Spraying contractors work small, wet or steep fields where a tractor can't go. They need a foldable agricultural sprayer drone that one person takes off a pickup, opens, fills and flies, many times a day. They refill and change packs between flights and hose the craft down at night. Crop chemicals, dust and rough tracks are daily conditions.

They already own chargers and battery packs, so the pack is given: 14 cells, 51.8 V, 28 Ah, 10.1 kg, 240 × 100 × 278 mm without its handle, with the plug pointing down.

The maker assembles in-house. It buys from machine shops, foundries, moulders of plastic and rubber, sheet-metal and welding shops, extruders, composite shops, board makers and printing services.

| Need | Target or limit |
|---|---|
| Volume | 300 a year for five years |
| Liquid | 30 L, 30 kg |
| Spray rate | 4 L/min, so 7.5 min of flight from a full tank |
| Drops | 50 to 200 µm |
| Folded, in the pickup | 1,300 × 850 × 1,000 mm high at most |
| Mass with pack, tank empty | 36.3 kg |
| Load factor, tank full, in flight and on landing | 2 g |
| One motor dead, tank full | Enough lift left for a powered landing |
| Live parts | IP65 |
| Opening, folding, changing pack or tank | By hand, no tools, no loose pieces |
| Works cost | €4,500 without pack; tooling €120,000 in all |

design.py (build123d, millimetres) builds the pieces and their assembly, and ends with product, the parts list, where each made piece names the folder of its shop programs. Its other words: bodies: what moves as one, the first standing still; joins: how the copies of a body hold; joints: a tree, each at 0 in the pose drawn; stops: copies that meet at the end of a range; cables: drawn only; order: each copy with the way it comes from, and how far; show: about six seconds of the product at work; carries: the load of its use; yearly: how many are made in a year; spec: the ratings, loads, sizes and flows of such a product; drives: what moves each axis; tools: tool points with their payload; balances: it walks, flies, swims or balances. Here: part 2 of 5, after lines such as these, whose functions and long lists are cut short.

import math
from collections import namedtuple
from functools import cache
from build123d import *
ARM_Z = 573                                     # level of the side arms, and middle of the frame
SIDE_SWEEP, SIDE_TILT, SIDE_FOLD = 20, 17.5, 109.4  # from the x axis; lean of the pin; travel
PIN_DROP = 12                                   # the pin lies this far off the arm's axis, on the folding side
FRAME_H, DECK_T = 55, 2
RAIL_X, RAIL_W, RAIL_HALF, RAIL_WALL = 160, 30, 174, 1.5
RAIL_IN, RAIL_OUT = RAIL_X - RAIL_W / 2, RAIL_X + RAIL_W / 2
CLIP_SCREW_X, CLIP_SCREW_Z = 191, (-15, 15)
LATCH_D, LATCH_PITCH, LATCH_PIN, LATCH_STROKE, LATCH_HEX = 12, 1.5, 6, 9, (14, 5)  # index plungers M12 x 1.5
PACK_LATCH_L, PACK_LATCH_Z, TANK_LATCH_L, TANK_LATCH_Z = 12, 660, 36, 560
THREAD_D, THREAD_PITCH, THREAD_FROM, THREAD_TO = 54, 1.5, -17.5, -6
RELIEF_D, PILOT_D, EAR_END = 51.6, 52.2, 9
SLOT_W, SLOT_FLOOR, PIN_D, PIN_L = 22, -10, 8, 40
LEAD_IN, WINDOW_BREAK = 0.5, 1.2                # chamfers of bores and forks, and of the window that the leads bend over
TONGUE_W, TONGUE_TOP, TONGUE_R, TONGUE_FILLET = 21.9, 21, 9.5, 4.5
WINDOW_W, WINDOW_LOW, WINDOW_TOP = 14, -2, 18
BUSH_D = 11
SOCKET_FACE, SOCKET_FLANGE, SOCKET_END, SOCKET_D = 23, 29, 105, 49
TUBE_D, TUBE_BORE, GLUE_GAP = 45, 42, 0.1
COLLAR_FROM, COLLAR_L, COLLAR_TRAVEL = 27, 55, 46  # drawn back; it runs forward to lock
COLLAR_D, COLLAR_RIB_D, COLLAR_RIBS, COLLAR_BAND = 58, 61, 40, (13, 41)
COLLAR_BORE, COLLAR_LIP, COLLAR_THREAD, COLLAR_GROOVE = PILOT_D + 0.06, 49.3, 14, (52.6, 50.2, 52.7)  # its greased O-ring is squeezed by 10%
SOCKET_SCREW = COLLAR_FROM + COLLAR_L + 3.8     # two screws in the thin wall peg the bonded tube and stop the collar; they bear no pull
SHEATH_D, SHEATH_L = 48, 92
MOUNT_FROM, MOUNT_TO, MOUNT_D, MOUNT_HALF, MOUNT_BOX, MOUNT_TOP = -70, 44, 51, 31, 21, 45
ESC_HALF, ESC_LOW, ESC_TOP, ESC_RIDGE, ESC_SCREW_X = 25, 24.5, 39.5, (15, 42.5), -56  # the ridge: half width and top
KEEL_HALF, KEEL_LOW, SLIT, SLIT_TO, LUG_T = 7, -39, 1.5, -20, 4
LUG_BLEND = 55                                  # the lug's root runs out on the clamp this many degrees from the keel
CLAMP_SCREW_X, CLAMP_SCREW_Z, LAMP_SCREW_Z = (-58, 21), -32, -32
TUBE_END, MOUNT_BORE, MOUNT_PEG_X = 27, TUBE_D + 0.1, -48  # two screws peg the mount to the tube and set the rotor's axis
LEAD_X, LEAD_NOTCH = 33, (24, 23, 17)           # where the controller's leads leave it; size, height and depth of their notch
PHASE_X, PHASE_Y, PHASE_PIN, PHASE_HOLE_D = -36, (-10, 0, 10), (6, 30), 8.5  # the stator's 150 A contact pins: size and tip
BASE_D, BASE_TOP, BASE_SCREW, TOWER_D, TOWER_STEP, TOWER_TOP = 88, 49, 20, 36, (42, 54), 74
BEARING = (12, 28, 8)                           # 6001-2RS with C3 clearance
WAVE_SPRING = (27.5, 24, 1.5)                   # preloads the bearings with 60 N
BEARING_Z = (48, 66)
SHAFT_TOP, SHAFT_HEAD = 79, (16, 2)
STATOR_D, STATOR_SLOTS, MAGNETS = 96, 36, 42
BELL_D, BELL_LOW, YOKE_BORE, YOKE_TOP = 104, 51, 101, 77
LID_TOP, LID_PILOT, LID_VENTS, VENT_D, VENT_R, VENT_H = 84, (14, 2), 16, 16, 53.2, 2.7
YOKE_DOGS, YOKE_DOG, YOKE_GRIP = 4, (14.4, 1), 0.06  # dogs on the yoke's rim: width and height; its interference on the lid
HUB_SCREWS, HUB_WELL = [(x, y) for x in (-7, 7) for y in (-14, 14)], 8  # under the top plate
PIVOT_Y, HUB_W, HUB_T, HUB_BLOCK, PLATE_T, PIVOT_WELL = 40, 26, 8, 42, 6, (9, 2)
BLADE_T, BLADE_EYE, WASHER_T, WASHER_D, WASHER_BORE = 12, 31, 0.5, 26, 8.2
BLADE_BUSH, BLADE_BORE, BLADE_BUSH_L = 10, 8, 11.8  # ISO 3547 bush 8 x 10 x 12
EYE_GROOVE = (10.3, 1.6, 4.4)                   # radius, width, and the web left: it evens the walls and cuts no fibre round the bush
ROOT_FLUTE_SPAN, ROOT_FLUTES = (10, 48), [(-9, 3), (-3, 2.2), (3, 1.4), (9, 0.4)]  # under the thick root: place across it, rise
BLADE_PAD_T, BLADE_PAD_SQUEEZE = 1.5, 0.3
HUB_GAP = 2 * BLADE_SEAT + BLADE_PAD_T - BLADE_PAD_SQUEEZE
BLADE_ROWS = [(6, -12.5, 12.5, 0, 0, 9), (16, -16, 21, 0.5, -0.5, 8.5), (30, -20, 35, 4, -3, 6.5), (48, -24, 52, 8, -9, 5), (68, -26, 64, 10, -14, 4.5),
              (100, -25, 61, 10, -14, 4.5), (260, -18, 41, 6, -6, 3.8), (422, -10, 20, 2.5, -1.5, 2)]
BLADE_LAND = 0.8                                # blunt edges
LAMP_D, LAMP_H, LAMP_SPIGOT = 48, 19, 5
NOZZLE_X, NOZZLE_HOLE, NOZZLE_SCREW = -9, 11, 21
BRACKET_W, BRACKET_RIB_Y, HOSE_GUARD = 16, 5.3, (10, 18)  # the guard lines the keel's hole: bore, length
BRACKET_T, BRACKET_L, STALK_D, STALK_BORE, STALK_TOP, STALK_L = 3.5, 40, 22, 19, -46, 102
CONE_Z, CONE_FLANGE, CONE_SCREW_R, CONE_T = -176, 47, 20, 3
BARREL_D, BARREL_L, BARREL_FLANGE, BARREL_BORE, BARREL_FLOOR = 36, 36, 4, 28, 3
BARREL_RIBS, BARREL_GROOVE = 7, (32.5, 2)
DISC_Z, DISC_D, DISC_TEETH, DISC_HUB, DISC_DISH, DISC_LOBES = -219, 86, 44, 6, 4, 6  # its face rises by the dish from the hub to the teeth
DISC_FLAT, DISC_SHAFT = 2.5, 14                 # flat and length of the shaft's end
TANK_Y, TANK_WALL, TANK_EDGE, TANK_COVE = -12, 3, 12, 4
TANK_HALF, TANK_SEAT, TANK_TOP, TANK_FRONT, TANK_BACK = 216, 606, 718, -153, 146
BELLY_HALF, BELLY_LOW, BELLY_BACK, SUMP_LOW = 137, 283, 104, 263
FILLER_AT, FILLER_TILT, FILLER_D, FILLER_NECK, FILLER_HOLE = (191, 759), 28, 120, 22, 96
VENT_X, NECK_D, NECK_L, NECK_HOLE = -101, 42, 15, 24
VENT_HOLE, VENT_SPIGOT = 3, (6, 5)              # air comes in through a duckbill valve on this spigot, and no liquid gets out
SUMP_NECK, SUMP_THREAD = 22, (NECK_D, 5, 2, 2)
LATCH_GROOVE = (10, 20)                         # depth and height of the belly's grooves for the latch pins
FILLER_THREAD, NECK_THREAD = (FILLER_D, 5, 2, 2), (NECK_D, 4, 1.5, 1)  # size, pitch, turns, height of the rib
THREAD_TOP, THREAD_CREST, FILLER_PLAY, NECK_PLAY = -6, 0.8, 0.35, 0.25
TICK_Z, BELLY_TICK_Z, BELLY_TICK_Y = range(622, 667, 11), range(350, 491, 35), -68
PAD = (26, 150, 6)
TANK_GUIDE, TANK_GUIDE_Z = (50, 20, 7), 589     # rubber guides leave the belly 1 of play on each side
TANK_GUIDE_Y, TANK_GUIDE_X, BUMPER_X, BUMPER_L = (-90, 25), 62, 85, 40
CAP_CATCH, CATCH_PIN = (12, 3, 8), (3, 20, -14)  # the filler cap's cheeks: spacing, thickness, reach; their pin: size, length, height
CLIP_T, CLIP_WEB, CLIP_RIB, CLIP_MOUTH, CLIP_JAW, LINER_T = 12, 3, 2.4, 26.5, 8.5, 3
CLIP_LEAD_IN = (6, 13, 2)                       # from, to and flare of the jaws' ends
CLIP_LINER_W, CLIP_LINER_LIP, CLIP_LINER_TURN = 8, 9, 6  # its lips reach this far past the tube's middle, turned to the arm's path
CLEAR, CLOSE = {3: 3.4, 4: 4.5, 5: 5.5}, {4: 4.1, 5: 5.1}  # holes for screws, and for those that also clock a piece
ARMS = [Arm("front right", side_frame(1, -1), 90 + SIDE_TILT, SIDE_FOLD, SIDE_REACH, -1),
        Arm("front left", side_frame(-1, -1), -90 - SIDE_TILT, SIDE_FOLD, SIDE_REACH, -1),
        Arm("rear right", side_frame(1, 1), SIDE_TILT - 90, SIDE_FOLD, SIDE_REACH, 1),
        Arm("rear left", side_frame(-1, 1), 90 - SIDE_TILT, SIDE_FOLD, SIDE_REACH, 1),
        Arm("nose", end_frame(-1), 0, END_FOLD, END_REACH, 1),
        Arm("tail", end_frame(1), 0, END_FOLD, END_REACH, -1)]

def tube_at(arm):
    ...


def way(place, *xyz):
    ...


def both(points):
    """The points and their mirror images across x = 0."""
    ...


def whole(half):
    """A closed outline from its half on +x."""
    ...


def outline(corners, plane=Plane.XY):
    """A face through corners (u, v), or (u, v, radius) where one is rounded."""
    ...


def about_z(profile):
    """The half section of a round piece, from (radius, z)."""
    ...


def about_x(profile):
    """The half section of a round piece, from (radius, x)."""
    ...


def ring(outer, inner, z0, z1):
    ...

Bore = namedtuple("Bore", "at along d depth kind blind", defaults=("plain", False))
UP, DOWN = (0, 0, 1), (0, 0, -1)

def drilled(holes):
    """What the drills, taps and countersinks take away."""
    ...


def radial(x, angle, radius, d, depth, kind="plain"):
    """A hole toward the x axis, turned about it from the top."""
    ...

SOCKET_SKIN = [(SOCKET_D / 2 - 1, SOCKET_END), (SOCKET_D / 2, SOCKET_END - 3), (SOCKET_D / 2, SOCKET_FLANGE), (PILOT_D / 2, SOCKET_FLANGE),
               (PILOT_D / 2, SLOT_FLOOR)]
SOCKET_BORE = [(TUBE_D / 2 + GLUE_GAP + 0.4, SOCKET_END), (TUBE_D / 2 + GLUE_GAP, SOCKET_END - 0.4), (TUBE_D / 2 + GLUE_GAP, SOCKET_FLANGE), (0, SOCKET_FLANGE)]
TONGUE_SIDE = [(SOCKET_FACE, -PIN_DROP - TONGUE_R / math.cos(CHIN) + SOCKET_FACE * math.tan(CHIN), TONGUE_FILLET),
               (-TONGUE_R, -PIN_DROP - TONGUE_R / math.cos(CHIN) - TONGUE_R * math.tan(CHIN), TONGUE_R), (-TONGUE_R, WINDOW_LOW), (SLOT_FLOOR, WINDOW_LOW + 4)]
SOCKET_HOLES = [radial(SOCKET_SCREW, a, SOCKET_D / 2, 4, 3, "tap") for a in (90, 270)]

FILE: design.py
@cache
def make_hinge_socket():
    """Holds the arm tube; the leads pass through the window of its tongue."""
    with BuildPart() as socket:
        revolve(about_x([*SOCKET_SKIN[:-1], (PILOT_D / 2, SOCKET_FACE), (0, SOCKET_FACE), *reversed(SOCKET_BORE)]), Axis.X)
        with BuildPart():
            side = [(SOCKET_FACE + 1, TONGUE_TOP), (SOCKET_FACE + 1, -PILOT_D / 2), (SOCKET_FACE, -PILOT_D / 2), *TONGUE_SIDE, (SLOT_FLOOR, TONGUE_TOP)]
            extrude(outline(side, Plane.XZ), TONGUE_W / 2, both=True)
            Cylinder(PILOT_D / 2, 2 * SOCKET_END, rotation=(0, 90, 0), mode=Mode.INTERSECT)
        with BuildSketch(Plane.YZ.offset(SLOT_FLOOR)):
            with Locations((0, (WINDOW_LOW + WINDOW_TOP) / 2)):
                RectangleRounded(WINDOW_W, WINDOW_TOP - WINDOW_LOW, TONGUE_FILLET)
        extrude(amount=SOCKET_FLANGE - SLOT_FLOOR, mode=Mode.SUBTRACT)
        with BuildSketch(Plane.YZ.offset(SLOT_FLOOR)):
            with Locations((0, (WINDOW_LOW + WINDOW_TOP) / 2)):
                RectangleRounded(WINDOW_W, WINDOW_TOP - WINDOW_LOW, TONGUE_FILLET)
            offset(amount=WINDOW_BREAK)
        extrude(amount=2 * WINDOW_BREAK, taper=45, mode=Mode.SUBTRACT)
        with Locations((0, 0, -PIN_DROP)):
            Cylinder(BUSH_D / 2, TONGUE_W, rotation=(90, 0, 0), mode=Mode.SUBTRACT)
        add(drilled(SOCKET_HOLES), mode=Mode.SUBTRACT)
    return socket.part


BUSH_L, BUSH_BORE = TONGUE_W - 0.5, PIN_D + 0.3  # the pin has more play than the collar, which therefore takes the flight moment
BUSH_SKIN = [(BUSH_D / 2 - 0.28, 0), (BUSH_D / 2 + 0.02, 0.6), (BUSH_D / 2 + 0.02, BUSH_L)]


@cache
def make_hinge_bush():
    """Pressed into the tongue"""
    with BuildPart() as bush:
        revolve(about_z([*BUSH_SKIN, (BUSH_BORE / 2, BUSH_L), (BUSH_BORE / 2, 0)]), Axis.Z)
    return bush.part


COLLAR_SHOULDER = SOCKET_FLANGE + COLLAR_TRAVEL - COLLAR_FROM
COLLAR_INSIDE = [(THREAD_D / 2 + 0.5, 0), (THREAD_D / 2, 0.5), (THREAD_D / 2, COLLAR_THREAD), (THREAD_D / 2 + 0.2, COLLAR_THREAD),
                 (THREAD_D / 2 + 0.2, COLLAR_THREAD + 3),
                 (COLLAR_BORE / 2, COLLAR_THREAD + 3), (COLLAR_BORE / 2, COLLAR_SHOULDER), (COLLAR_LIP / 2, COLLAR_SHOULDER),
                 (COLLAR_LIP / 2, COLLAR_GROOVE[1]),
                 (COLLAR_GROOVE[0] / 2, COLLAR_GROOVE[1]), (COLLAR_GROOVE[0] / 2, COLLAR_GROOVE[2]), (COLLAR_LIP / 2, COLLAR_GROOVE[2]),
                 (COLLAR_LIP / 2, COLLAR_L)]


def collar_ribs():
    """The ribbed outline of the collar's blank."""
    steps = [(0, COLLAR_D + 1), (0.15, COLLAR_RIB_D), (0.55, COLLAR_RIB_D), (0.7, COLLAR_D + 1)]
    return [(d / 2 * math.cos(math.tau * (k + s) / COLLAR_RIBS), d / 2 * math.sin(math.tau * (k + s) / COLLAR_RIBS)) for k in range(COLLAR_RIBS)
            for s, d in steps]


@cache
def make_lock_collar():
    """Screws onto the root across the straightened hinge; an O-ring in its lip keeps it where it is left."""
    with BuildPart() as collar:
        revolve(about_z([(0, 0), (COLLAR_D / 2 - 0.5, 0), (COLLAR_D / 2, 0.5), (COLLAR_D / 2, COLLAR_L - 1.5), (COLLAR_D / 2 - 1.5, COLLAR_L), (0, COLLAR_L)]),
                Axis.Z)
        extrude(outline(collar_ribs(), Plane.XY.offset(COLLAR_BAND[0])), COLLAR_BAND[1] - COLLAR_BAND[0])
        revolve(about_z([(0, 0), *COLLAR_INSIDE, (0, COLLAR_L)]), Axis.Z, mode=Mode.SUBTRACT)
    return collar.part


def arm_tube(arm):
    """Carbon tube 45 x 42, bought cut and drilled; x = 0 is the hinge."""
    pegs = [a + b for a in (SIDE_TILT, -SIDE_TILT) for b in (0, 180)] if arm.roll else (90, 270)
    holes = [radial(x, a, TUBE_D / 2, CLOSE[4], 3) for x, angles in ((SOCKET_SCREW, pegs), (arm.reach + MOUNT_PEG_X, (90, 270))) for a in angles]
    with BuildPart() as tube:
        revolve(about_x(ring(TUBE_D, TUBE_BORE, SOCKET_FLANGE, arm.reach + TUBE_END)), Axis.X)
        chamfer(tube.edges().filter_by(GeomType.CIRCLE).group_by(SortBy.RADIUS)[-1], LEAD_IN)
        add(drilled([radial(arm.reach + NOZZLE_X, 180, TUBE_D / 2, NOZZLE_HOLE + 2, 6)]), mode=Mode.SUBTRACT)
        add(drilled(holes), mode=Mode.SUBTRACT)
    return tube.part


SHEATH_SKIN = [(SHEATH_D / 2 - 0.6, 0), (SHEATH_D / 2, 0.6), (SHEATH_D / 2, SHEATH_L)]


@cache
def make_tube_sheath():
    """Guards the long tubes beside the motor mount."""
    with BuildPart() as sheath:
        revolve(about_z([*SHEATH_SKIN, (TUBE_D / 2 + GLUE_GAP, SHEATH_L), (TUBE_D / 2 + GLUE_GAP, 0)]), Axis.Z)
    return sheath.part


def clip_centre():
    """Where the folded front arm passes the rear clip: x, and height over the arm level."""
    start, heading = tube_at(ARMS[0]).position, way(tube_at(ARMS[0]), 1, 0, 0)
    p = start + heading * ((RAIL_HALF - CLIP_T / 2 - start.Y) / heading.Y)
    return p.X, p.Z - ARM_Z


CLIP_X, CLIP_Y = clip_centre()
JAW_FROM, JAW_END, JAW_FLARE = CLIP_LEAD_IN
CLIP_SEAT = [(JAW_FROM, -CLIP_MOUTH), (-CLIP_MOUTH, -CLIP_MOUTH, CLIP_MOUTH), (-CLIP_MOUTH, CLIP_MOUTH, CLIP_MOUTH), (JAW_FROM, CLIP_MOUTH)]
CLIP_SIDE = [(RAIL_OUT + 3, -25, 5), (207, -25, 5), (207, 30, 30), (222, CLIP_Y - CLIP_MOUTH - CLIP_JAW, 16),
             (CLIP_X + JAW_END, CLIP_Y - CLIP_MOUTH - CLIP_JAW, 2),
             (CLIP_X + JAW_END, CLIP_Y - CLIP_MOUTH - JAW_FLARE, 2), *((CLIP_X + p[0], CLIP_Y + p[1], *p[2:]) for p in CLIP_SEAT),
             (CLIP_X + JAW_END, CLIP_Y + CLIP_MOUTH + JAW_FLARE, 2),
             (CLIP_X + JAW_END, CLIP_Y + CLIP_MOUTH + CLIP_JAW, 2), (192, CLIP_Y + CLIP_MOUTH + CLIP_JAW, 52), (190, 45, 30), (RAIL_OUT + 3, 25, 15)]


@cache
def make_arm_clip():
    """Ribbed hook that takes a folded side arm."""
    with BuildSketch() as cells:
        add(outline(CLIP_SIDE))
        offset(amount=-CLIP_RIB - 0.1, kind=Kind.INTERSECTION)
        with Locations((CLIP_X, CLIP_Y)):
            for angle in (100, 130, 160, 190, 220):
                Rectangle(90, CLIP_RIB, rotation=angle, align=(Align.MIN, Align.CENTER), mode=Mode.SUBTRACT)
        with Locations(*((CLIP_SCREW_X, y) for y in (*CLIP_SCREW_Z, 35, 55))):
            Rectangle(80, CLIP_RIB, mode=Mode.SUBTRACT)
        with Locations(*((CLIP_SCREW_X, y) for y in CLIP_SCREW_Z)):
            Circle(5.5, mode=Mode.SUBTRACT)
    with BuildPart() as clip:
        extrude(outline(CLIP_SIDE), CLIP_T / 2, taper=1)
        for cell in cells.faces():
            if cell.area > 12:
                extrude(cell.moved(Pos(0, 0, CLIP_T / 2)), (CLIP_T - CLIP_WEB) / 2, dir=DOWN, taper=1, mode=Mode.SUBTRACT)
        mirror(about=Plane.XY)
        with Locations(*((CLIP_SCREW_X, y) for y in CLIP_SCREW_Z)):
            Cylinder(CLEAR[5] / 2, CLIP_T, mode=Mode.SUBTRACT)
    return clip.part


@cache
def make_clip_liner():
    """Rubber whose two lips close behind the tube to a throat of 43.4"""
    seat, end = CLIP_MOUTH - LINER_T, JAW_END - 1
    throat, flare = math.sqrt(seat ** 2 - CLIP_LINER_LIP ** 2), CLIP_MOUTH + JAW_FLARE * (end - JAW_FROM) / (JAW_END - JAW_FROM)
    mouth = outline([(CLIP_LINER_LIP, -throat), (CLIP_LINER_LIP + 8, -throat - 3), (CLIP_LINER_LIP + 8, throat + 3), (CLIP_LINER_LIP, throat)])
    with BuildPart() as liner:
        with BuildSketch():
            add(outline([(end, -flare), *CLIP_SEAT, (end, flare)]))
            Circle(seat, mode=Mode.SUBTRACT)
            add(mouth.moved(Rot(0, 0, CLIP_LINER_TURN)), mode=Mode.SUBTRACT)
        extrude(amount=CLIP_LINER_W / 2, both=True)
    return liner.part


def clip_at(sx, sy):
    """The rear clips stand up for the front arms; the front clips hang down for the rear arms."""
    return Plane((0, sy * (RAIL_HALF - CLIP_T / 2), ARM_Z), x_dir=(sx, 0, 0), z_dir=(0, -sx * sy, 0)).location


# ================================================================ rotor unit
FIN_Z = (27, 32, 37)
BASE_SCREWS = [(x, y) for x in (-BASE_SCREW, BASE_SCREW) for y in (-BASE_SCREW, BASE_SCREW)]
KEEL_HOLES = [Bore((NOZZLE_X + s * NOZZLE_SCREW, 0, KEEL_LOW), UP, 4, 10, "tap", True) for s in (1, -1)]
LUG_HOLES = [Bore((x, KEEL_HALF + SLIT + LUG_T, CLAMP_SCREW_Z), (0, -1, 0), CLEAR[4], LUG_T) for x in CLAMP_SCREW_X]
PEG_HOLES = [radial(MOUNT_PEG_X, a, MOUNT_D / 2, 4, 4, "tap") for a in (90, 270)]
ESC_HOLES = [Bore((ESC_SCREW_X, s * BASE_SCREW, MOUNT_TOP), DOWN, CLEAR[3], 6) for s in (1, -1)]
MOUNT_HOLES = [Bore((NOZZLE_X, 0, KEEL_LOW), UP, NOZZLE_HOLE, 19), *KEEL_HOLES, *LUG_HOLES, *PEG_HOLES, *ESC_HOLES,
               *(Bore((PHASE_X, y, MOUNT_TOP), DOWN, PHASE_HOLE_D, 3) for y in PHASE_Y),
               *(Bore((x, y, MOUNT_TOP), DOWN, 4, 6, "tap") for x, y in BASE_SCREWS),
               *(Bore((x, -KEEL_HALF, CLAMP_SCREW_Z), (0, 1, 0), 4, 2 * KEEL_HALF, "tap") for x in CLAMP_SCREW_X),
               Bore((MOUNT_TO, 0, LAMP_SCREW_Z), (-1, 0, 0), 3, 7, "tap", True)]


def controller_section(play=0):
    """The mount's pocket; with play, the controller, whose shoulders lie against the pocket's roof."""
    half, (ridge, top) = ESC_HALF - play, ESC_RIDGE
    return outline(whole([(half, ESC_LOW + play, 1.5), (half, ESC_TOP, 1.5), (ridge - play, ESC_TOP), (ridge - play, top - play, 0.5)]))


def mount_section():
    """A tube clamp with its keel, under a finned box for the speed controller."""
    r, lug, blend = MOUNT_D / 2, KEEL_HALF + SLIT + LUG_T, math.radians(LUG_BLEND)
    lug_root = [(lug, (lug * math.sin(blend) - r) / math.cos(blend), 2), (r * math.sin(blend), -r * math.cos(blend))]
    with BuildSketch() as section:
        Circle(r)
        add(outline(whole([(15, 17), (22, MOUNT_BOX), (MOUNT_HALF, MOUNT_BOX, 1.5), (MOUNT_HALF, MOUNT_TOP, 1.5)])))
        add(outline([(-KEEL_HALF, -20), (-KEEL_HALF, KEEL_LOW, 1), (lug, KEEL_LOW, 1), *lug_root]))
        Circle(MOUNT_BORE / 2, mode=Mode.SUBTRACT)
        add(controller_section(), mode=Mode.SUBTRACT)
        with Locations(*((s * MOUNT_HALF, z + 1) for s in (1, -1) for z in FIN_Z)):
            RectangleRounded(7, 2.6, 1, mode=Mode.SUBTRACT)
    return section.face()


@cache
def make_motor_mount():
    """The controller's leads go into the open tube first and follow it into the notch. The two clamp screws are tightened to 1.5 N m."""
    notch_d, notch_z, notch_l = LEAD_NOTCH
    with BuildPart() as mount:
        extrude(mount_section().moved(Plane.YZ.offset(MOUNT_FROM).location), MOUNT_TO - MOUNT_FROM, dir=(1, 0, 0))
        chamfer([e for e in mount.edges().group_by(Axis.X)[0] if e.is_closed], LEAD_IN)
        add(drilled([*MOUNT_HOLES, Bore((MOUNT_TO, 0, notch_z), (-1, 0, 0), notch_d, notch_l)]), mode=Mode.SUBTRACT)
        with Locations((MOUNT_FROM, KEEL_HALF, KEEL_LOW)):
            Box(MOUNT_TO - MOUNT_FROM, SLIT, SLIT_TO - KEEL_LOW, align=Align.MIN, mode=Mode.SUBTRACT)
    return mount.part


def make_speed_controller():
    """Potted, with its end cover and three sealed sockets for the stator. Two screws draw it against the mount's roof, on thermal paste."""
    with BuildPart() as controller:
        with BuildSketch(Plane.YZ.offset(MOUNT_FROM)):
            add(controller_section(0.3))
        extrude(amount=MOUNT_TO - MOUNT_FROM)
        with BuildSketch(Plane.YZ.offset(MOUNT_TO)):
            add(outline(whole([(MOUNT_HALF, MOUNT_BOX - 3, 1.5), (MOUNT_HALF, MOUNT_TOP, 1.5)])))
            Circle(LAMP_D / 2 + 0.2, mode=Mode.SUBTRACT)
        extrude(amount=2)
        add(drilled([Bore((PHASE_X, y, MOUNT_TOP), DOWN, PHASE_PIN[0], MOUNT_TOP - PHASE_PIN[1] + 1) for y in PHASE_Y]), mode=Mode.SUBTRACT)
        add(drilled([Bore((*h.at[:2], ESC_TOP), DOWN, 3, 6) for h in ESC_HOLES]), mode=Mode.SUBTRACT)
    return controller.part


# The lower outer ring is pressed in (M6) and the upper one slides (G6) on its wave spring; the journal is k5.
BEARING_SEAT, FLOATING_SEAT, BEARING_WEB, JOURNAL = BEARING[1] / 2 - 0.005, BEARING[1] / 2 + 0.005, 12, BEARING[0] / 2 + 0.003
SPRING_SEAT = BEARING_Z[1] - WAVE_SPRING[2]
BASE_SKIN = [(TOWER_D / 2 - 0.53, TOWER_TOP), (TOWER_D / 2 - 0.03, TOWER_TOP - 0.5), (TOWER_D / 2 - 0.03, TOWER_STEP[1]), (TOWER_STEP[0] / 2, TOWER_STEP[1]),
             (TOWER_STEP[0] / 2, BASE_TOP), (BASE_D / 2, BASE_TOP), (BASE_D / 2, MOUNT_TOP)]
BASE_BORE_LOW = [(BEARING_SEAT + 0.5, MOUNT_TOP), (BEARING_SEAT, MOUNT_TOP + 0.5), (BEARING_SEAT, BEARING_Z[0] + BEARING[2]),
                 (BEARING_WEB, BEARING_Z[0] + BEARING[2])]
BASE_BORE_TOP = [(FLOATING_SEAT + 0.5, TOWER_TOP), (FLOATING_SEAT, TOWER_TOP - 0.5), (FLOATING_SEAT, SPRING_SEAT), (BEARING_WEB, SPRING_SEAT)]
BASE_HOLES = [*(Bore((x, y, BASE_TOP), DOWN, CLEAR[4], 4, "sunk") for x, y in BASE_SCREWS),
              *(Bore((PHASE_X, y, BASE_TOP), DOWN, PHASE_HOLE_D, 4) for y in PHASE_Y),
              *(Bore((0, s * 36, BASE_TOP), DOWN, 9, 4) for s in (1, -1))]


@cache
def make_motor_base():
    """Carries the stator outside its tower and two 6001 bearings inside."""
    with BuildPart() as base:
        revolve(about_z([*BASE_SKIN, *BASE_BORE_LOW, *reversed(BASE_BORE_TOP)]), Axis.Z)
        add(drilled(BASE_HOLES), mode=Mode.SUBTRACT)
    return base.part


SHAFT_SKIN = [(JOURNAL - 0.5, SHAFT_TOP), (JOURNAL, SHAFT_TOP - 0.5), (JOURNAL, BEARING_Z[0]), (SHAFT_HEAD[0] / 2, BEARING_Z[0]),
              (SHAFT_HEAD[0] / 2, BEARING_Z[0] - SHAFT_HEAD[1])]
SHAFT_HOLES = [Bore((0, 0, SHAFT_TOP), DOWN, 5, 11, "tap", True)]


@cache
def make_motor_shaft():
    """Its head takes the thrust into the lower bearing. The torque goes from the magnets straight to the hub."""
    with BuildPart() as shaft:
        revolve(about_z([(0, SHAFT_TOP), *SHAFT_SKIN, (0, SHAFT_SKIN[-1][1])]), Axis.Z)
        add(drilled(SHAFT_HOLES), mode=Mode.SUBTRACT)
    return shaft.part


SPACER_D, SPACER_BORE, SPACER_L = 16, 12.2, BEARING_Z[1] - BEARING_Z[0] - BEARING[2]


@cache
def make_bearing_spacer():
    """Stands between the inner rings, so that the shaft's screw doesn't load the balls"""
    with BuildPart() as spacer:
        revolve(about_z(ring(SPACER_D, SPACER_BORE, 0, SPACER_L)), Axis.Z)
    return spacer.part


def make_stator():
    """Its three sleeved pins plug into the speed controller. A key reaches the base's screws through the holes in its web."""
    low = TOWER_STEP[1]
    with BuildPart() as stator:
        revolve(about_z([(TOWER_D / 2, low), (33, low), (33, low - 2.5, 1), (46, low - 2.5, 1), (46, low), (STATOR_D / 2, low), (STATOR_D / 2, TOWER_TOP),
                         (46, TOWER_TOP),
                         (46, TOWER_TOP + 2.5, 1), (33, TOWER_TOP + 2.5, 1), (33, TOWER_TOP), (31, TOWER_TOP), (31, low + 6), (21, low + 6), (21, TOWER_TOP),
                         (TOWER_D / 2, TOWER_TOP)]), Axis.Z)
        with BuildSketch(Plane.XY.offset(low - 3)):
            with PolarLocations(42, STATOR_SLOTS):
                Rectangle(14, 1.6)
            with Locations(*BASE_SCREWS):
                Circle(2.5)
        extrude(amount=26, mode=Mode.SUBTRACT)
        r, tip, sleeve = PHASE_PIN[0] / 2, PHASE_PIN[1], PHASE_HOLE_D / 2 - 0.25
        pin = about_z([(0, tip), (r - 1, tip), (r, tip + 1), (r, ESC_RIDGE[1]), (sleeve, ESC_RIDGE[1]), (sleeve, low - 1), (0, low - 1)])
        add([Solid.revolve(pin, 360, Axis.Z).moved(Pos(PHASE_X, y, 0)) for y in PHASE_Y])
    return stator.part


def make_magnet_ring():
    """Steel yoke with its magnets: the skirt of the bell. It is pressed onto the lid, and its dogs stand in four of the lid's vents."""
    with BuildPart() as yoke:
        revolve(about_z([*ring(BELL_D, YOKE_BORE, BELL_LOW, YOKE_TOP)[:3], (YOKE_BORE / 2 + 0.2, YOKE_TOP), (YOKE_BORE / 2, YOKE_TOP - 0.2)]), Axis.Z)
        with BuildSketch(Plane.XY.offset(TOWER_STEP[1])):
            with PolarLocations(STATOR_D / 2 + 1.7, MAGNETS):
                Rectangle(2.4, 6)
        extrude(amount=TOWER_TOP - TOWER_STEP[1])
        with BuildSketch(Plane.XY.offset(YOKE_TOP)):
            with PolarLocations(BELL_D / 2, YOKE_DOGS):
                Rectangle(10, YOKE_DOG[0])
            Circle(BELL_D / 2, mode=Mode.INTERSECT)
            Circle(YOKE_BORE / 2 + 0.2, mode=Mode.SUBTRACT)
        extrude(amount=YOKE_DOG[1])
    return yoke.part


LID_PILOT_TOP, LID_ROOF = LID_TOP + LID_PILOT[1], YOKE_TOP + 2.5
LID_OVER = [(LID_PILOT[0] / 2 - 0.33, LID_PILOT_TOP), (LID_PILOT[0] / 2 - 0.03, LID_PILOT_TOP - 0.3), (LID_PILOT[0] / 2 - 0.03, LID_TOP), (34, LID_TOP),
            (BELL_D / 2 - 0.5, LID_ROOF + 2), (BELL_D / 2, LID_ROOF + 1.5), (BELL_D / 2, YOKE_TOP)]
LID_GRIP = (YOKE_BORE + YOKE_GRIP) / 2
LID_SPIGOT = [(LID_GRIP - 0.3, YOKE_TOP - 2.5), (LID_GRIP, YOKE_TOP - 2.2), (LID_GRIP, YOKE_TOP)]
LID_UNDER = [(48, YOKE_TOP - 2.5), (48, LID_ROOF), (27, LID_ROOF), (27, 78), (8, 78), (8, TOWER_TOP)]
LID_SEAT = [(JOURNAL + 0.015, TOWER_TOP), (JOURNAL + 0.015, SHAFT_TOP + 0.5)]
LID_HOLES = [Bore((0, 0, LID_PILOT_TOP), DOWN, CLEAR[5], 7, "sunk"), *(Bore((x, y, LID_TOP), DOWN, 4, 6, "tap") for x, y in HUB_SCREWS)]


@cache
def make_bell_lid():
    """Top of the bell; the vents in its rim throw the cooling air out, and leave its spigot a whole ring."""
    with BuildPart() as lid:
        revolve(about_z([(0, LID_PILOT_TOP), *LID_OVER, *reversed(LID_SPIGOT), *LID_UNDER, *LID_SEAT, (0, LID_SEAT[1][1])]), Axis.Z)
        with BuildSketch(Plane.XY.offset(LID_ROOF)):
            with PolarLocations(VENT_R, LID_VENTS):
                Circle(VENT_D / 2)
        extrude(amount=-VENT_H, mode=Mode.SUBTRACT)
        add(drilled(LID_HOLES), mode=Mode.SUBTRACT)
    return lid.part


HUB_END = PIVOT_Y + HUB_W / 2
HUB_HOLES = [*(Bore((x, y, HUB_T + HUB_GAP), DOWN, d, depth) for x, y in HUB_SCREWS for d, depth in ((HUB_WELL, HUB_GAP), (CLEAR[4], HUB_T + HUB_GAP))),
             *(Bore((0, s * PIVOT_Y, HUB_T), DOWN, 5, HUB_T, "tap") for s in (1, -1))]
PLATE_HOLES = [Bore((0, s * PIVOT_Y, PLATE_T), DOWN, *size) for s in (1, -1) for size in ((CLOSE[5], PLATE_T), (*PIVOT_WELL, "flat"))]


def hub_bar():
    return outline(whole([(HUB_W / 2, s * HUB_END, HUB_W / 2) for s in (-1, 1)]))


def hub_block():
    return outline(whole([(HUB_W / 2, s * HUB_BLOCK / 2, 6) for s in (-1, 1)]))


@cache
def make_propeller_hub():
    """The block in its middle holds the top plate off the blades, and ends their swing."""
    with BuildPart() as hub:
        extrude(hub_bar(), HUB_T)
        extrude(hub_block(), HUB_T + HUB_GAP)
        Cylinder(LID_PILOT[0] / 2, 4 * HUB_GAP, mode=Mode.SUBTRACT)
        add(drilled(HUB_HOLES), mode=Mode.SUBTRACT)
    return hub.part


@cache
def make_hub_plate():
    with BuildPart() as plate:
        extrude(hub_bar(), PLATE_T)
        add(drilled(PLATE_HOLES), mode=Mode.SUBTRACT)
    return plate.part


PIVOT_D, PIVOT_BORE = BLADE_BORE - 0.06, 5.1
PIVOT_SKIN = [(PIVOT_D / 2 - 0.3, HUB_GAP), (PIVOT_D / 2, HUB_GAP - 0.3), (PIVOT_D / 2, 0)]


@cache
def make_pivot_sleeve():
    """The blade turns on it; the bolt draws hub and plate onto its ends"""
    with BuildPart() as sleeve:
        revolve(about_z([*PIVOT_SKIN, (PIVOT_BORE / 2, 0), (PIVOT_BORE / 2, HUB_GAP)]), Axis.Z)
    return sleeve.part


def make_blade_pad():
    """Squeezed under the hub plate, it presses the washers on the blade, which then stays stowed"""
    with BuildPart() as pad:
        revolve(about_z(ring(WASHER_D, WASHER_BORE, 0, BLADE_PAD_T)), Axis.Z)
    return pad.part


def blade_rows(count=34):
    """Sections at even steps, on smooth curves through the given ones."""
    rates = [[(v - u) / (b[0] - a[0]) for u, v in zip(a, b)] for a, b in zip(BLADE_ROWS, BLADE_ROWS[1:])]
    slopes = [rates[0], *([2 * p * q / (p + q) if p * q > 0 else 0 for p, q in zip(a, b)] for a, b in zip(rates, rates[1:])), rates[-1]]
    rows = []
    for i in range(count):
        s = BLADE_ROWS[0][0] + (BLADE_ROWS[-1][0] - BLADE_ROWS[0][0]) * i / (count - 1)
        k = max(j for j in range(len(rates)) if BLADE_ROWS[j][0] <= s)
        h = BLADE_ROWS[k + 1][0] - BLADE_ROWS[k][0]
        t = (s - BLADE_ROWS[k][0]) / h
        rows.append([(1 + 2 * t) * (1 - t) ** 2 * a + t * (1 - t) ** 2 * h * p + t * t * (3 - 2 * t) * b + t * t * (t - 1) * h * q
                     for a, b, p, q in zip(BLADE_ROWS[k], BLADE_ROWS[k + 1], slopes[k], slopes[k + 1])])
    return rows


AEROFOIL = [(0, 0), (0.04, 0.5), (0.14, 0.87), (0.3, 1), (0.5, 0.88), (0.75, 0.5), (1, 0)]  # share of the chord, share of the thickness


def blade_line(row, hand, side):
    """The upper (1), middle (0) or lower (-1) line of a section, from the leading edge."""
    s, lead, trail, lead_z, trail_z, thick = row
    camber = 0.06 * max(trail - lead - 30, 0)
    points = [Vector(s, -hand * (lead + (trail - lead) * c),
                     lead_z + (trail_z - lead_z) * c + 4 * camber * c * (1 - c) + side * (BLADE_LAND + (thick - BLADE_LAND) * t) / 2)
              for c, t in AEROFOIL]
    return Edge.make_spline(points, parameters=[math.sqrt(c) for c, _ in AEROFOIL])


def blade_cores(hand):
    """What the upper and the lower half of the mould take out of the root. All of it runs with the load, round the bush or along the span."""
    r, width, web = EYE_GROOVE
    half, out = width / 2, BLADE_T / 2 + 1
    groove = [(r - half, out), (r + 0.1 - half, web / 2, 0.5), (r - 0.1 + half, web / 2, 0.5), (r + half, out)]
    over, under = (Solid.revolve(about_z([(x, s * z, *rest) for x, z, *rest in groove]), 360, Axis.Z).rotate(Axis.Z, 150) for s in (1, -1))
    flute, (start, end) = outline(whole([(half + 0.1, -2 * out), (half - 0.1, 0.4, 0.5)]), Plane.YZ), ROOT_FLUTE_SPAN
    return [over], [under, *(Solid.extrude(flute, (end - start, 0, rise)).moved(Pos(start, -hand * across, 0)) for across, rise in ROOT_FLUTES)]


@cache
def blade_body(hand):
    sections = []
    for row in blade_rows():
        over, under = blade_line(row, hand, 1), blade_line(row, hand, -1)
        sections.append(Wire([over, Edge.make_line(over @ 1, under @ 1), under, Edge.make_line(under @ 0, over @ 0)]))
    with BuildPart() as part:
        add(Solid.make_loft(sections))
        revolve(about_z([(0, -BLADE_T / 2), (BLADE_EYE / 2 - 0.2, -BLADE_T / 2), (BLADE_EYE / 2, 0), (BLADE_EYE / 2 - 0.2, BLADE_T / 2), (0, BLADE_T / 2)]),
                Axis.Z)
        Cylinder(BLADE_BUSH / 2, BLADE_T, mode=Mode.SUBTRACT)
    return part.part


def blade(hand):
    """A 36 inch folding blade. It pulls 4 kN at 4,000 rpm; its bushed eye has 228 mm2 for that: 18 MPa, and 54 MPa at the bore."""
    with BuildPart() as part:
        add(blade_body(hand))
        for cores in blade_cores(hand):
            add(cores, mode=Mode.SUBTRACT)
    return part.part


@cache
def make_right_blade():
    return blade(1)


@cache
def make_left_blade():
    return blade(-1)


LAMP_INSIDE = [(20.3, -LAMP_SPIGOT), (20, 9), (12, LAMP_H - 2), (0, LAMP_H - 2)]


@cache
def make_lamp_cap():
    """Closes the end of the tube clamp; z is along the arm and x points to the keel."""
    r = LAMP_D / 2
    with BuildPart() as cap:
        revolve(about_z([(0, LAMP_H), (13, LAMP_H, 2), (r - 1.4, 10, 2), (r - 1, 3), (r, 3), (r, 0), (TUBE_D / 2 - 0.35, 0), (TUBE_D / 2 - 0.5, -LAMP_SPIGOT),
                         *LAMP_INSIDE]), Axis.Z)
        with BuildSketch(Plane.XY.offset(2)):
            with PolarLocations(r - 1.9, 10, start_angle=18):
                RectangleRounded(3.4, 6, 1)
        extrude(amount=9, taper=2)
        extrude(outline([(r - 2, -9), (-KEEL_LOW, -9, 3), (-KEEL_LOW, 9, 3), (r - 2, 9)]), 3)
        with BuildSketch(Plane.XY.offset(3)):
            with Locations((29.5, 7.7), (29.5, -7.7)):
                Rectangle(15, 2)
        extrude(amount=6, taper=2)
        with Locations((-LAMP_SCREW_Z, 0, 0)):
            Cylinder(CLEAR[3] / 2, 8, mode=Mode.SUBTRACT)
    return cap.part


# ================================================================ nozzle
BRACKET_SEAT = STALK_TOP - KEEL_LOW
KNUCKLE, KNUCKLE_X, KNUCKLE_T = [(12, 0), (19.5, 0), (18.8, -28, 12), (12, -36)], 3.5, 2.4


@cache
def make_nozzle_bracket():
    """Screwed under the mount's keel, which is z = 0; the stalk is bonded into its socket."""
    r = STALK_D / 2 + GLUE_GAP
    with BuildPart() as bracket:
        with BuildSketch():
            SlotCenterToCenter(2 * NOZZLE_SCREW, BRACKET_W)
        extrude(amount=-BRACKET_T, taper=2)
        revolve(about_z([(0, 0), (r + 3.6, 0), (r + 2.8, -BRACKET_L), (0, -BRACKET_L)]), Axis.Z)
        for y in (-BRACKET_RIB_Y, BRACKET_RIB_Y):  # a rib on each side of the screws' heads
            for x, t, z in ((NOZZLE_SCREW + 4, 2.6, -1), (r + 1, 1.6, -30)):
                with BuildSketch(Plane((0, y, z))):
                    Rectangle(2 * x, t)
            loft()
        with BuildPart():  # the round cheeks on each side of the socket
            extrude([outline([(s * y, *rest) for y, *rest in KNUCKLE], Plane.YZ) for s in (1, -1)], 2 * KNUCKLE_X, both=True)
            cheek = [(-KNUCKLE_T / 2, 0), (0.4 - KNUCKLE_T / 2, -BRACKET_L), (KNUCKLE_T / 2 - 0.4, -BRACKET_L), (KNUCKLE_T / 2, 0)]
            extrude([outline([(s * KNUCKLE_X + x, z) for x, z in cheek], Plane.XZ) for s in (1, -1)], 25, both=True, mode=Mode.INTERSECT)
        revolve(about_z([(0, 0), (NOZZLE_HOLE / 2 + 1, 0), (NOZZLE_HOLE / 2 + 1.2, -BRACKET_T), (r - 1.4, -BRACKET_T), (r - 1.3, BRACKET_SEAT),
                         (r - 0.05, BRACKET_SEAT),
                         (r + 0.27, -BRACKET_L), (0, -BRACKET_L)]), Axis.Z, mode=Mode.SUBTRACT)
        with Locations((NOZZLE_SCREW, 0), (-NOZZLE_SCREW, 0)):
            Cylinder(CLEAR[4] / 2, 2 * BRACKET_T, mode=Mode.SUBTRACT)
    return bracket.part


@cache
def make_nozzle_stalk():
    """Hose and lead run down inside it."""
    with BuildPart() as stalk:
        revolve(about_z(ring(STALK_D, STALK_BORE, -STALK_L, 0)), Axis.Z)
    return stalk.part


CONE_TOP = STALK_TOP - STALK_L - CONE_Z + 12
CONE_INSIDE = [(15.5, 0), (15.3, 6), (7.2, 20), (7, CONE_TOP)]
CONE_SCREWS = [(CONE_SCREW_R * math.cos(math.radians(a)), CONE_SCREW_R * math.sin(math.radians(a))) for a in (0, 120, 240)]


@cache
def make_nozzle_cone():
    """Caps the nozzle's motor; its neck is bonded into the stalk."""
    neck = STALK_BORE / 2 - GLUE_GAP
    with BuildPart() as cone:
        revolve(about_z([(neck - 0.1, CONE_TOP), (neck + 0.08, 21.5), (16.9, 8), (17.1, CONE_T), (CONE_FLANGE / 2, CONE_T), (CONE_FLANGE / 2, 0),
                         *CONE_INSIDE]), Axis.Z)
        add(drilled([Bore((x, y, CONE_T), DOWN, CLEAR[3], CONE_T) for x, y in CONE_SCREWS]), mode=Mode.SUBTRACT)
    return cone.part


BARREL_GROOVES = [-BARREL_FLANGE - 3 - 4 * k for k in range(BARREL_RIBS)]
BARREL_SKIN = [(BARREL_D / 2 - 0.5, -BARREL_L), (BARREL_D / 2, 0.5 - BARREL_L), (BARREL_D / 2, -BARREL_FLANGE), (CONE_FLANGE / 2, -BARREL_FLANGE),
               (CONE_FLANGE / 2, 0)]
BARREL_INSIDE = [(BARREL_BORE / 2 + 0.5, 0), (BARREL_BORE / 2, -0.5), (BARREL_BORE / 2, BARREL_FLOOR - BARREL_L), (7, BARREL_FLOOR - BARREL_L), (7, -BARREL_L)]
BARREL_HOLES = [Bore((x, y, 0), DOWN, 3, BARREL_FLANGE, "tap") for x, y in CONE_SCREWS]

@cache
def make_nozzle_barrel():
    """Ribbed housing of the disc's motor."""
    with BuildPart() as barrel:
        revolve(about_z(BARREL_SKIN + BARREL_INSIDE), Axis.Z)
        revolve([about_z(ring(BARREL_D + 1, BARREL_GROOVE[0], z - BARREL_GROOVE[1], z)) for z in BARREL_GROOVES], Axis.Z, mode=Mode.SUBTRACT)
        add(drilled(BARREL_HOLES), mode=Mode.SUBTRACT)
    return barrel.part


SPINNER_LOW, SPINNER_TOP = CONE_Z - BARREL_L + BARREL_FLOOR, CONE_Z - 3


def make_spinner_case():
    with BuildPart() as case:
        revolve(about_z([(0, SPINNER_TOP + 9), (2, SPINNER_TOP + 9), (2, SPINNER_TOP), (BARREL_BORE / 2 - 0.05, SPINNER_TOP),
                         (BARREL_BORE / 2 - 0.05, SPINNER_LOW),
                         (4.05, SPINNER_LOW), (4.05, SPINNER_LOW + 20), (0, SPINNER_LOW + 20)]), Axis.Z)
    return case.part


def make_spinner_shaft():
    """Hollow: the liquid runs down it and out through a cross hole, below the rim of the disc's dish."""
    end = DISC_Z - DISC_SHAFT
    with BuildPart() as shaft:
        revolve(about_z([(1.5, SPINNER_LOW + 19.9), (4, SPINNER_LOW + 19.9), (4, SPINNER_LOW - 0.1), (5.5, SPINNER_LOW - 0.1), (5.5, DISC_Z), (3, DISC_Z),
                         (3, end),
                         (0, end), (0, DISC_Z + 0.3), (1.5, DISC_Z + 0.3)]), Axis.Z)
        with Locations((0, 0, DISC_Z + 1.4)):
            Cylinder(1, 12, rotation=(90, 0, 0), mode=Mode.SUBTRACT)
        with Locations((DISC_FLAT, 0, DISC_Z)):
            Box(2, 6, DISC_SHAFT, align=(Align.MIN, Align.CENTER, Align.MAX), mode=Mode.SUBTRACT)
    return shaft.part


@cache
def make_spray_disc():
    """The jets strike its dished face, which rises from z = 0; the film runs out to the teeth, and they break it into drops."""
    r, rim = DISC_D / 2, DISC_DISH
    under = lambda x: (x, rim * (x - 7) / (r - 12) - 2.2)
    with BuildPart() as disc:
        revolve(about_z([(3.05, 0), (7, 0), (r - 5, rim), (r - 3, rim), (r - 3.3, rim - 13), (r - 5.3, rim - 13), under(r - 5.6), under(27.3),
                         (26.9, rim - 19), (25.1, rim - 19), under(24.7), under(6.7), (6.5, -DISC_HUB), (3.05, -DISC_HUB)]), Axis.Z)
        with BuildSketch(Plane.XY.offset(rim - 19)):  # notches part the lower skirt into lobes
            with PolarLocations(26, DISC_LOBES):
                Rectangle(8, 10)
        extrude(amount=4, taper=20, mode=Mode.SUBTRACT)
        with BuildSketch(Plane.XY.offset(rim)):
            with PolarLocations(r - 2.2, DISC_TEETH):
                Rectangle(4.4, 2.6)
        extrude(amount=-12, taper=1.5)
        with Locations((DISC_FLAT + 0.05, 0, 0)):  # the flat that drives it
            Box(2, 4, DISC_HUB, align=(Align.MIN, Align.CENTER, Align.MAX))
    return disc.part


# ================================================================ tank and covers
def faceted(half, y0, y1, z0, z1, bevels, edge, grow):
    """A box with bevels (three points each, on +x and mirrored), all edges rounded to edge, and every face moved out by grow."""
    with BuildPart() as part:
        with Locations((0, (y0 + y1) / 2, (z0 + z1) / 2)):
            Box(2 * (half - edge), y1 - y0 - 2 * edge, z1 - z0 - 2 * edge)
        for bevel in bevels:
            for s in (1, -1):
                a, b, c = (Vector(s * x, y, z) for x, y, z in bevel)
                inward = (b - a).cross(c - a).normalized()
                inward *= math.copysign(1, inward.dot(Vector(0, (y0 + y1) / 2, (z0 + z1) / 2) - a))
                if s > 0 or abs(inward.X) > 1e-6:
                    split(bisect_by=Plane(a + inward * edge, z_dir=inward))
        offset(amount=edge + grow)
    return part.part


def along_x(p, q):
    return [(0, *p), (0, *q), (1, *p)]


def along_y(p, q):
    return [(p[0], 0, p[1]), (q[0], 0, q[1]), (p[0], 1, p[1])]


def along_z(p, q):
    return [(*p, 0), (*q, 0), (*p, 1)]


TANK_CORNER = [(TANK_HALF, TANK_FRONT + 55), (153, TANK_FRONT)]
TANK_BEVELS = [along_y((182, TANK_TOP), (TANK_HALF, 668)), along_z(*TANK_CORNER), along_z((TANK_HALF, TANK_BACK - 50), (160, TANK_BACK)),
               along_x((TANK_FRONT + 34, TANK_TOP), (TANK_FRONT, 698)), along_x((TANK_BACK - 12, TANK_TOP), (TANK_BACK, 700)),
               [(182, TANK_FRONT + 36, TANK_TOP), (153, TANK_FRONT, 698), (TANK_HALF, TANK_FRONT + 55, 668)]]
BELLY_BEVELS = [along_z((BELLY_HALF, TANK_FRONT + 26), (BELLY_HALF - 22, TANK_FRONT)), along_z((BELLY_HALF, BELLY_BACK - 22), (BELLY_HALF - 22, BELLY_BACK))]
FILLER = Pos(FILLER_AT[0], 0, FILLER_AT[1]) * Rot(0, FILLER_TILT, 0)


def tank_body(inset):
    """The tank as a solid, with every face moved in by inset."""
    r, neck = FILLER_D / 2 - inset, NECK_D / 2 - inset
    with BuildPart() as body:
        add(faceted(TANK_HALF, TANK_FRONT, TANK_BACK, TANK_SEAT, TANK_TOP, TANK_BEVELS, TANK_EDGE, -inset))
        add(faceted(BELLY_HALF, TANK_FRONT + 1, BELLY_BACK, BELLY_LOW, TANK_SEAT + 50, BELLY_BEVELS, 2 * TANK_EDGE, -inset))
        fillet(body.edges(Select.NEW), TANK_COVE + inset)
        add(faceted(42, -75, 60, SUMP_LOW, BELLY_LOW + 40, [], TANK_EDGE, -inset))
        fillet(body.edges(Select.NEW), TANK_COVE + inset)
        for s, end, deep in ((-1, TANK_FRONT, 58), (1, TANK_BACK, 36)):  # hand recesses
            bevels = [[(88, end - s * deep, TANK_TOP), (70, end - s * 14, 686), (112, end + s * 10, TANK_TOP)],
                      along_x((end - s * deep, TANK_TOP), (end - s * 14, 686))]
            add(faceted(125, *sorted((end - s * 70, end + s * 40)), 686, TANK_TOP + 50, bevels, TANK_EDGE, inset), mode=Mode.SUBTRACT)
            fillet(body.edges(Select.NEW), 7 - inset)
        add(Solid.revolve(about_z([(0, -inset), (r, -inset, 4 - inset), (r, -FILLER_NECK), (r + 5, -105), (0, -105)]), 360, Axis.Z).moved(FILLER))
        fillet(body.edges(Select.NEW), 6 + inset)
        for y0, y1 in ((TANK_FRONT - 30, -98), (30, BELLY_BACK + 30)):  # stiffening pockets
            for z0, z1 in ((385, 428), (450, 482)):
                pocket = faceted(20, y0, y1, z0, z1, [], 8, inset)
                add([pocket.moved(Pos(s * (BELLY_HALF + 14), 0, 0)) for s in (1, -1)], mode=Mode.SUBTRACT)
        ledge = TANK_LATCH_Z - LATCH_PIN / 2 - 1
        groove = faceted(20, TANK_FRONT - 30, BELLY_BACK + 30, ledge, ledge + LATCH_GROOVE[1], [], 3, inset)
        add([groove.moved(Pos(s * (BELLY_HALF + 20 - LATCH_GROOVE[0]), 0, 0)) for s in (1, -1)], mode=Mode.SUBTRACT)
        add(faceted(56, TANK_FRONT - 40, TANK_FRONT + 9, 350, 575, [], TANK_EDGE, inset), mode=Mode.SUBTRACT)
        for x, root, mouth in ((VENT_X, TANK_TOP - 10, TANK_TOP + NECK_L - inset), (0, SUMP_LOW + 10, SUMP_LOW - SUMP_NECK + inset)):
            add(Solid.revolve(about_z([(0, root), (neck, root), (neck, mouth, 4 - inset), (0, mouth)]), 360, Axis.Z).moved(Pos(x, 0, 0)))
            if inset:
                fillet(body.edges(Select.NEW), inset)
    return body.part


TANK_HOLES = [Bore((VENT_X, 0, TANK_TOP + NECK_L), DOWN, NECK_HOLE, 5), Bore((0, 0, SUMP_LOW - SUMP_NECK), UP, NECK_HOLE, 5)]


VENT_MOUTH, SUMP_MOUTH = Pos(VENT_X, 0, TANK_TOP + NECK_L), Pos(0, 0, SUMP_LOW - SUMP_NECK) * Rot(180, 0, 0)


def neck_thread(d, pitch, turns, rib, play=0):
    """The rib of a right-handed neck thread under the mouth, z = 0, in quarter turns; with play, a cap's groove, which runs out below."""
    r, crest = d / 2 + rib + play, THREAD_CREST / 2 + play
    root = crest + (rib + play + 0.5) * math.tan(math.radians(30))
    section = about_z([(d / 2 - 0.5, -root), (r + 0.03, -crest), (r - 0.03, crest), (d / 2 - 0.5, root)])
    quarter = Solid.sweep(section, Wire([Edge.make_helix(pitch, pitch / 4, r)]), is_frenet=True)
    steps = range(0, round(4 * turns) + 6) if play else range(2, round(4 * turns) + 2)
    return [quarter.moved(Pos(0, 0, THREAD_TOP - pitch * k / 4) * Rot(0, 0, -90 * k)) for k in steps]


def cap_groove(size, play):
    return [piece.moved(Pos(0, 0, -SEATED)) for piece in neck_thread(*size, play)]


@cache
def tank_outside():
    a, b = (Vector(*p, 0) for p in TANK_CORNER)
    with BuildPart() as outside:
        add(tank_body(0))
        with Locations(*(Plane(a + (b - a) * 0.22 + Vector(0, 0, z), x_dir=b - a, z_dir=UP) for z in TICK_Z)):
            Box(14, 1.2, 1.6, mode=Mode.SUBTRACT)  # level ticks
        with Locations(*both([(BELLY_HALF, BELLY_TICK_Y, z) for z in BELLY_TICK_Z])):
            Box(1.2, 14, 1.6, mode=Mode.SUBTRACT)
        for mouth, size in ((FILLER, FILLER_THREAD), (VENT_MOUTH, NECK_THREAD), (SUMP_MOUTH, SUMP_THREAD)):
            add([piece.moved(mouth) for piece in neck_thread(*size)])
    return outside.part


@cache
def make_tank():
    """Its shoulders rest on rubber pads on the rails and its belly hangs between guides, where two latch pins hold it down."""
    with BuildPart() as tank:
        add(tank_outside())
        add(tank_body(TANK_WALL), mode=Mode.SUBTRACT)
        add(drilled([*TANK_HOLES, Bore(FILLER.position, way(FILLER, *DOWN), FILLER_HOLE, 5)]), mode=Mode.SUBTRACT)
    return tank.part


FILLER_SKIRT, FILLER_ROOF, GASKET_T, GASKET_SQUEEZE = 20, 3, 3, 0.7  # z = 0 of a cap is its underside, on the gasket
SEATED = GASKET_T - GASKET_SQUEEZE
CATCH_HOLES = [Bore((-CATCH_PIN[1] / 2, -FILLER_D / 2 - 6.8, CATCH_PIN[2]), (1, 0, 0), *CATCH_PIN[:2])]


@cache
def filler_cap_blank():
    r = FILLER_D / 2
    with BuildPart() as cap:
        revolve(about_z([(0, 0), (r + 0.45, 0), (r + 0.8, -FILLER_SKIRT), (r + 3.9, -FILLER_SKIRT), (r + 4.2, -1), (r + 4, FILLER_ROOF, 2), (0, FILLER_ROOF)]),
                Axis.Z)
        with BuildSketch(Plane.XY.offset(-1)):  # grip lobes
            for angle in (-25, 25):
                with PolarLocations(r + 4.5, 2, start_angle=angle):
                    RectangleRounded(9, 30, 4)
        extrude(amount=FILLER_ROOF + 0.6, taper=2)
        with BuildSketch(Plane.XY.offset(-1)):  # lugs; the cap is held by its thread, and they latch nothing
            with Locations((0, r + 6), (0, -r - 6)):
                RectangleRounded(18, 10, 2)
        extrude(amount=FILLER_ROOF + 0.6, taper=2)
        with BuildSketch(Plane.XY.offset(-1)):  # cheeks under the front lug, for the pin that takes a lanyard
            with Locations(*both([(CAP_CATCH[0] / 2, -r - 2.5 - CAP_CATCH[2] / 2)])):
                Rectangle(*CAP_CATCH[1:])
        extrude(amount=2 - FILLER_SKIRT, taper=1)
        with BuildSketch(Plane.XY.offset(FILLER_ROOF - 1)):  # thumb tab on the rear lug
            with Locations((0, r + 9)):
                Rectangle(16, 3)
        extrude(amount=14, taper=1.5)
        with BuildSketch(Plane.XY.offset(FILLER_ROOF - 1)):  # bar and ribs
            with Locations((6.5, 0), (-6.5, 0)):
                RectangleRounded(2.6, FILLER_D + 18, 1)
            with GridLocations(1, 34, 1, 5):
                Rectangle(13, 2.6)
        extrude(amount=9, taper=1.5)
        with BuildSketch(Plane.XY.offset(FILLER_ROOF - 1)):
            for x, length in ((24, 96), (42, 70)):
                with Locations((x, 0), (-x, 0)):
                    RectangleRounded(2.6, length, 1)
        extrude(amount=3.5, taper=2)
    return cap.part


@cache
def make_filler_cap():
    with BuildPart() as cap:
        add(filler_cap_blank())
        add(cap_groove(FILLER_THREAD, FILLER_PLAY), mode=Mode.SUBTRACT)
        add(drilled(CATCH_HOLES), mode=Mode.SUBTRACT)
    return cap.part


@cache
def make_vent_cap():
    r = NECK_D / 2
    with BuildPart() as cap:
        revolve(about_z([(VENT_HOLE / 2, 0), (r + NECK_PLAY, 0), (r + 0.5, -NECK_L + 1), (r + 3, -NECK_L + 1), (r + 2.35, 2.4, 1.5), (VENT_HOLE / 2, 2.4)]),
                Axis.Z)
        add(cap_groove(NECK_THREAD, NECK_PLAY), mode=Mode.SUBTRACT)
        spigot, tip = VENT_SPIGOT[0] / 2, -VENT_SPIGOT[1]
        revolve(about_z([(VENT_HOLE / 2, 0), (spigot + 0.1, 0), (spigot, tip), (VENT_HOLE / 2 + 0.1, tip)]), Axis.Z)
        with BuildSketch(Plane.XY.offset(-NECK_L + 1)):
            with PolarLocations(r + 2.7, 20):
                Rectangle(2.4, 2.8)
        extrude(amount=NECK_L - 1.5, taper=2)
    return cap.part


def make_vent_valve():
    """A duckbill, stretched over the vent cap's spigot; its lips are drawn shut."""
    r, length = VENT_SPIGOT[0] / 2, VENT_SPIGOT[1]
    with BuildPart() as valve:
        revolve(about_z([(r - 0.1, 0), (r + 1.2, 0), (r + 1.2, -14), (0, -14), (0, -12), (r - 0.1, -length - 1)]), Axis.Z)
        extrude(outline(whole([(6, 0), (6, -length), (0.6, -14)]), Plane.XZ), 6, both=True, mode=Mode.INTERSECT)
    return valve.part


def flat_ring(outer, inner, thickness):
    with BuildPart() as part:
        revolve(about_z(ring(outer, inner, 0, thickness)), Axis.Z)
    return part.part


FILLER_GASKET, NECK_GASKET = (FILLER_D - 1, FILLER_HOLE + 7), (NECK_D - 1, NECK_HOLE)


def make_filler_gasket():
    return flat_ring(*FILLER_GASKET, GASKET_T)


def make_neck_gasket():
    return flat_ring(*NECK_GASKET, GASKET_T)


def make_tank_pad():
    with BuildPart() as pad:
        with BuildSketch():
            RectangleRounded(*PAD[:2], 4)
        extrude(amount=PAD[2])
    return pad.part


def make_tank_guide():
    with BuildPart() as guide:
        with BuildSketch():
            RectangleRounded(*TANK_GUIDE[:2], 4)
        extrude(amount=TANK_GUIDE[2])
    return guide.part


def make_tank_bumper():
    """Grips the edge of the front lower deck, which is y = 0, and stops the tank's belly."""
    nose, lip, grip = TANK_GUIDE[2], 3, -8
    side = [(grip, 0), (grip, -lip), (nose, -lip, 2), (nose, DECK_T + lip, 2), (grip, DECK_T + lip), (grip, DECK_T), (0, DECK_T), (0, 0)]
    with BuildPart() as bumper:
        extrude(outline(side, Plane.YZ), BUMPER_L / 2, both=True)
    return bumper.part
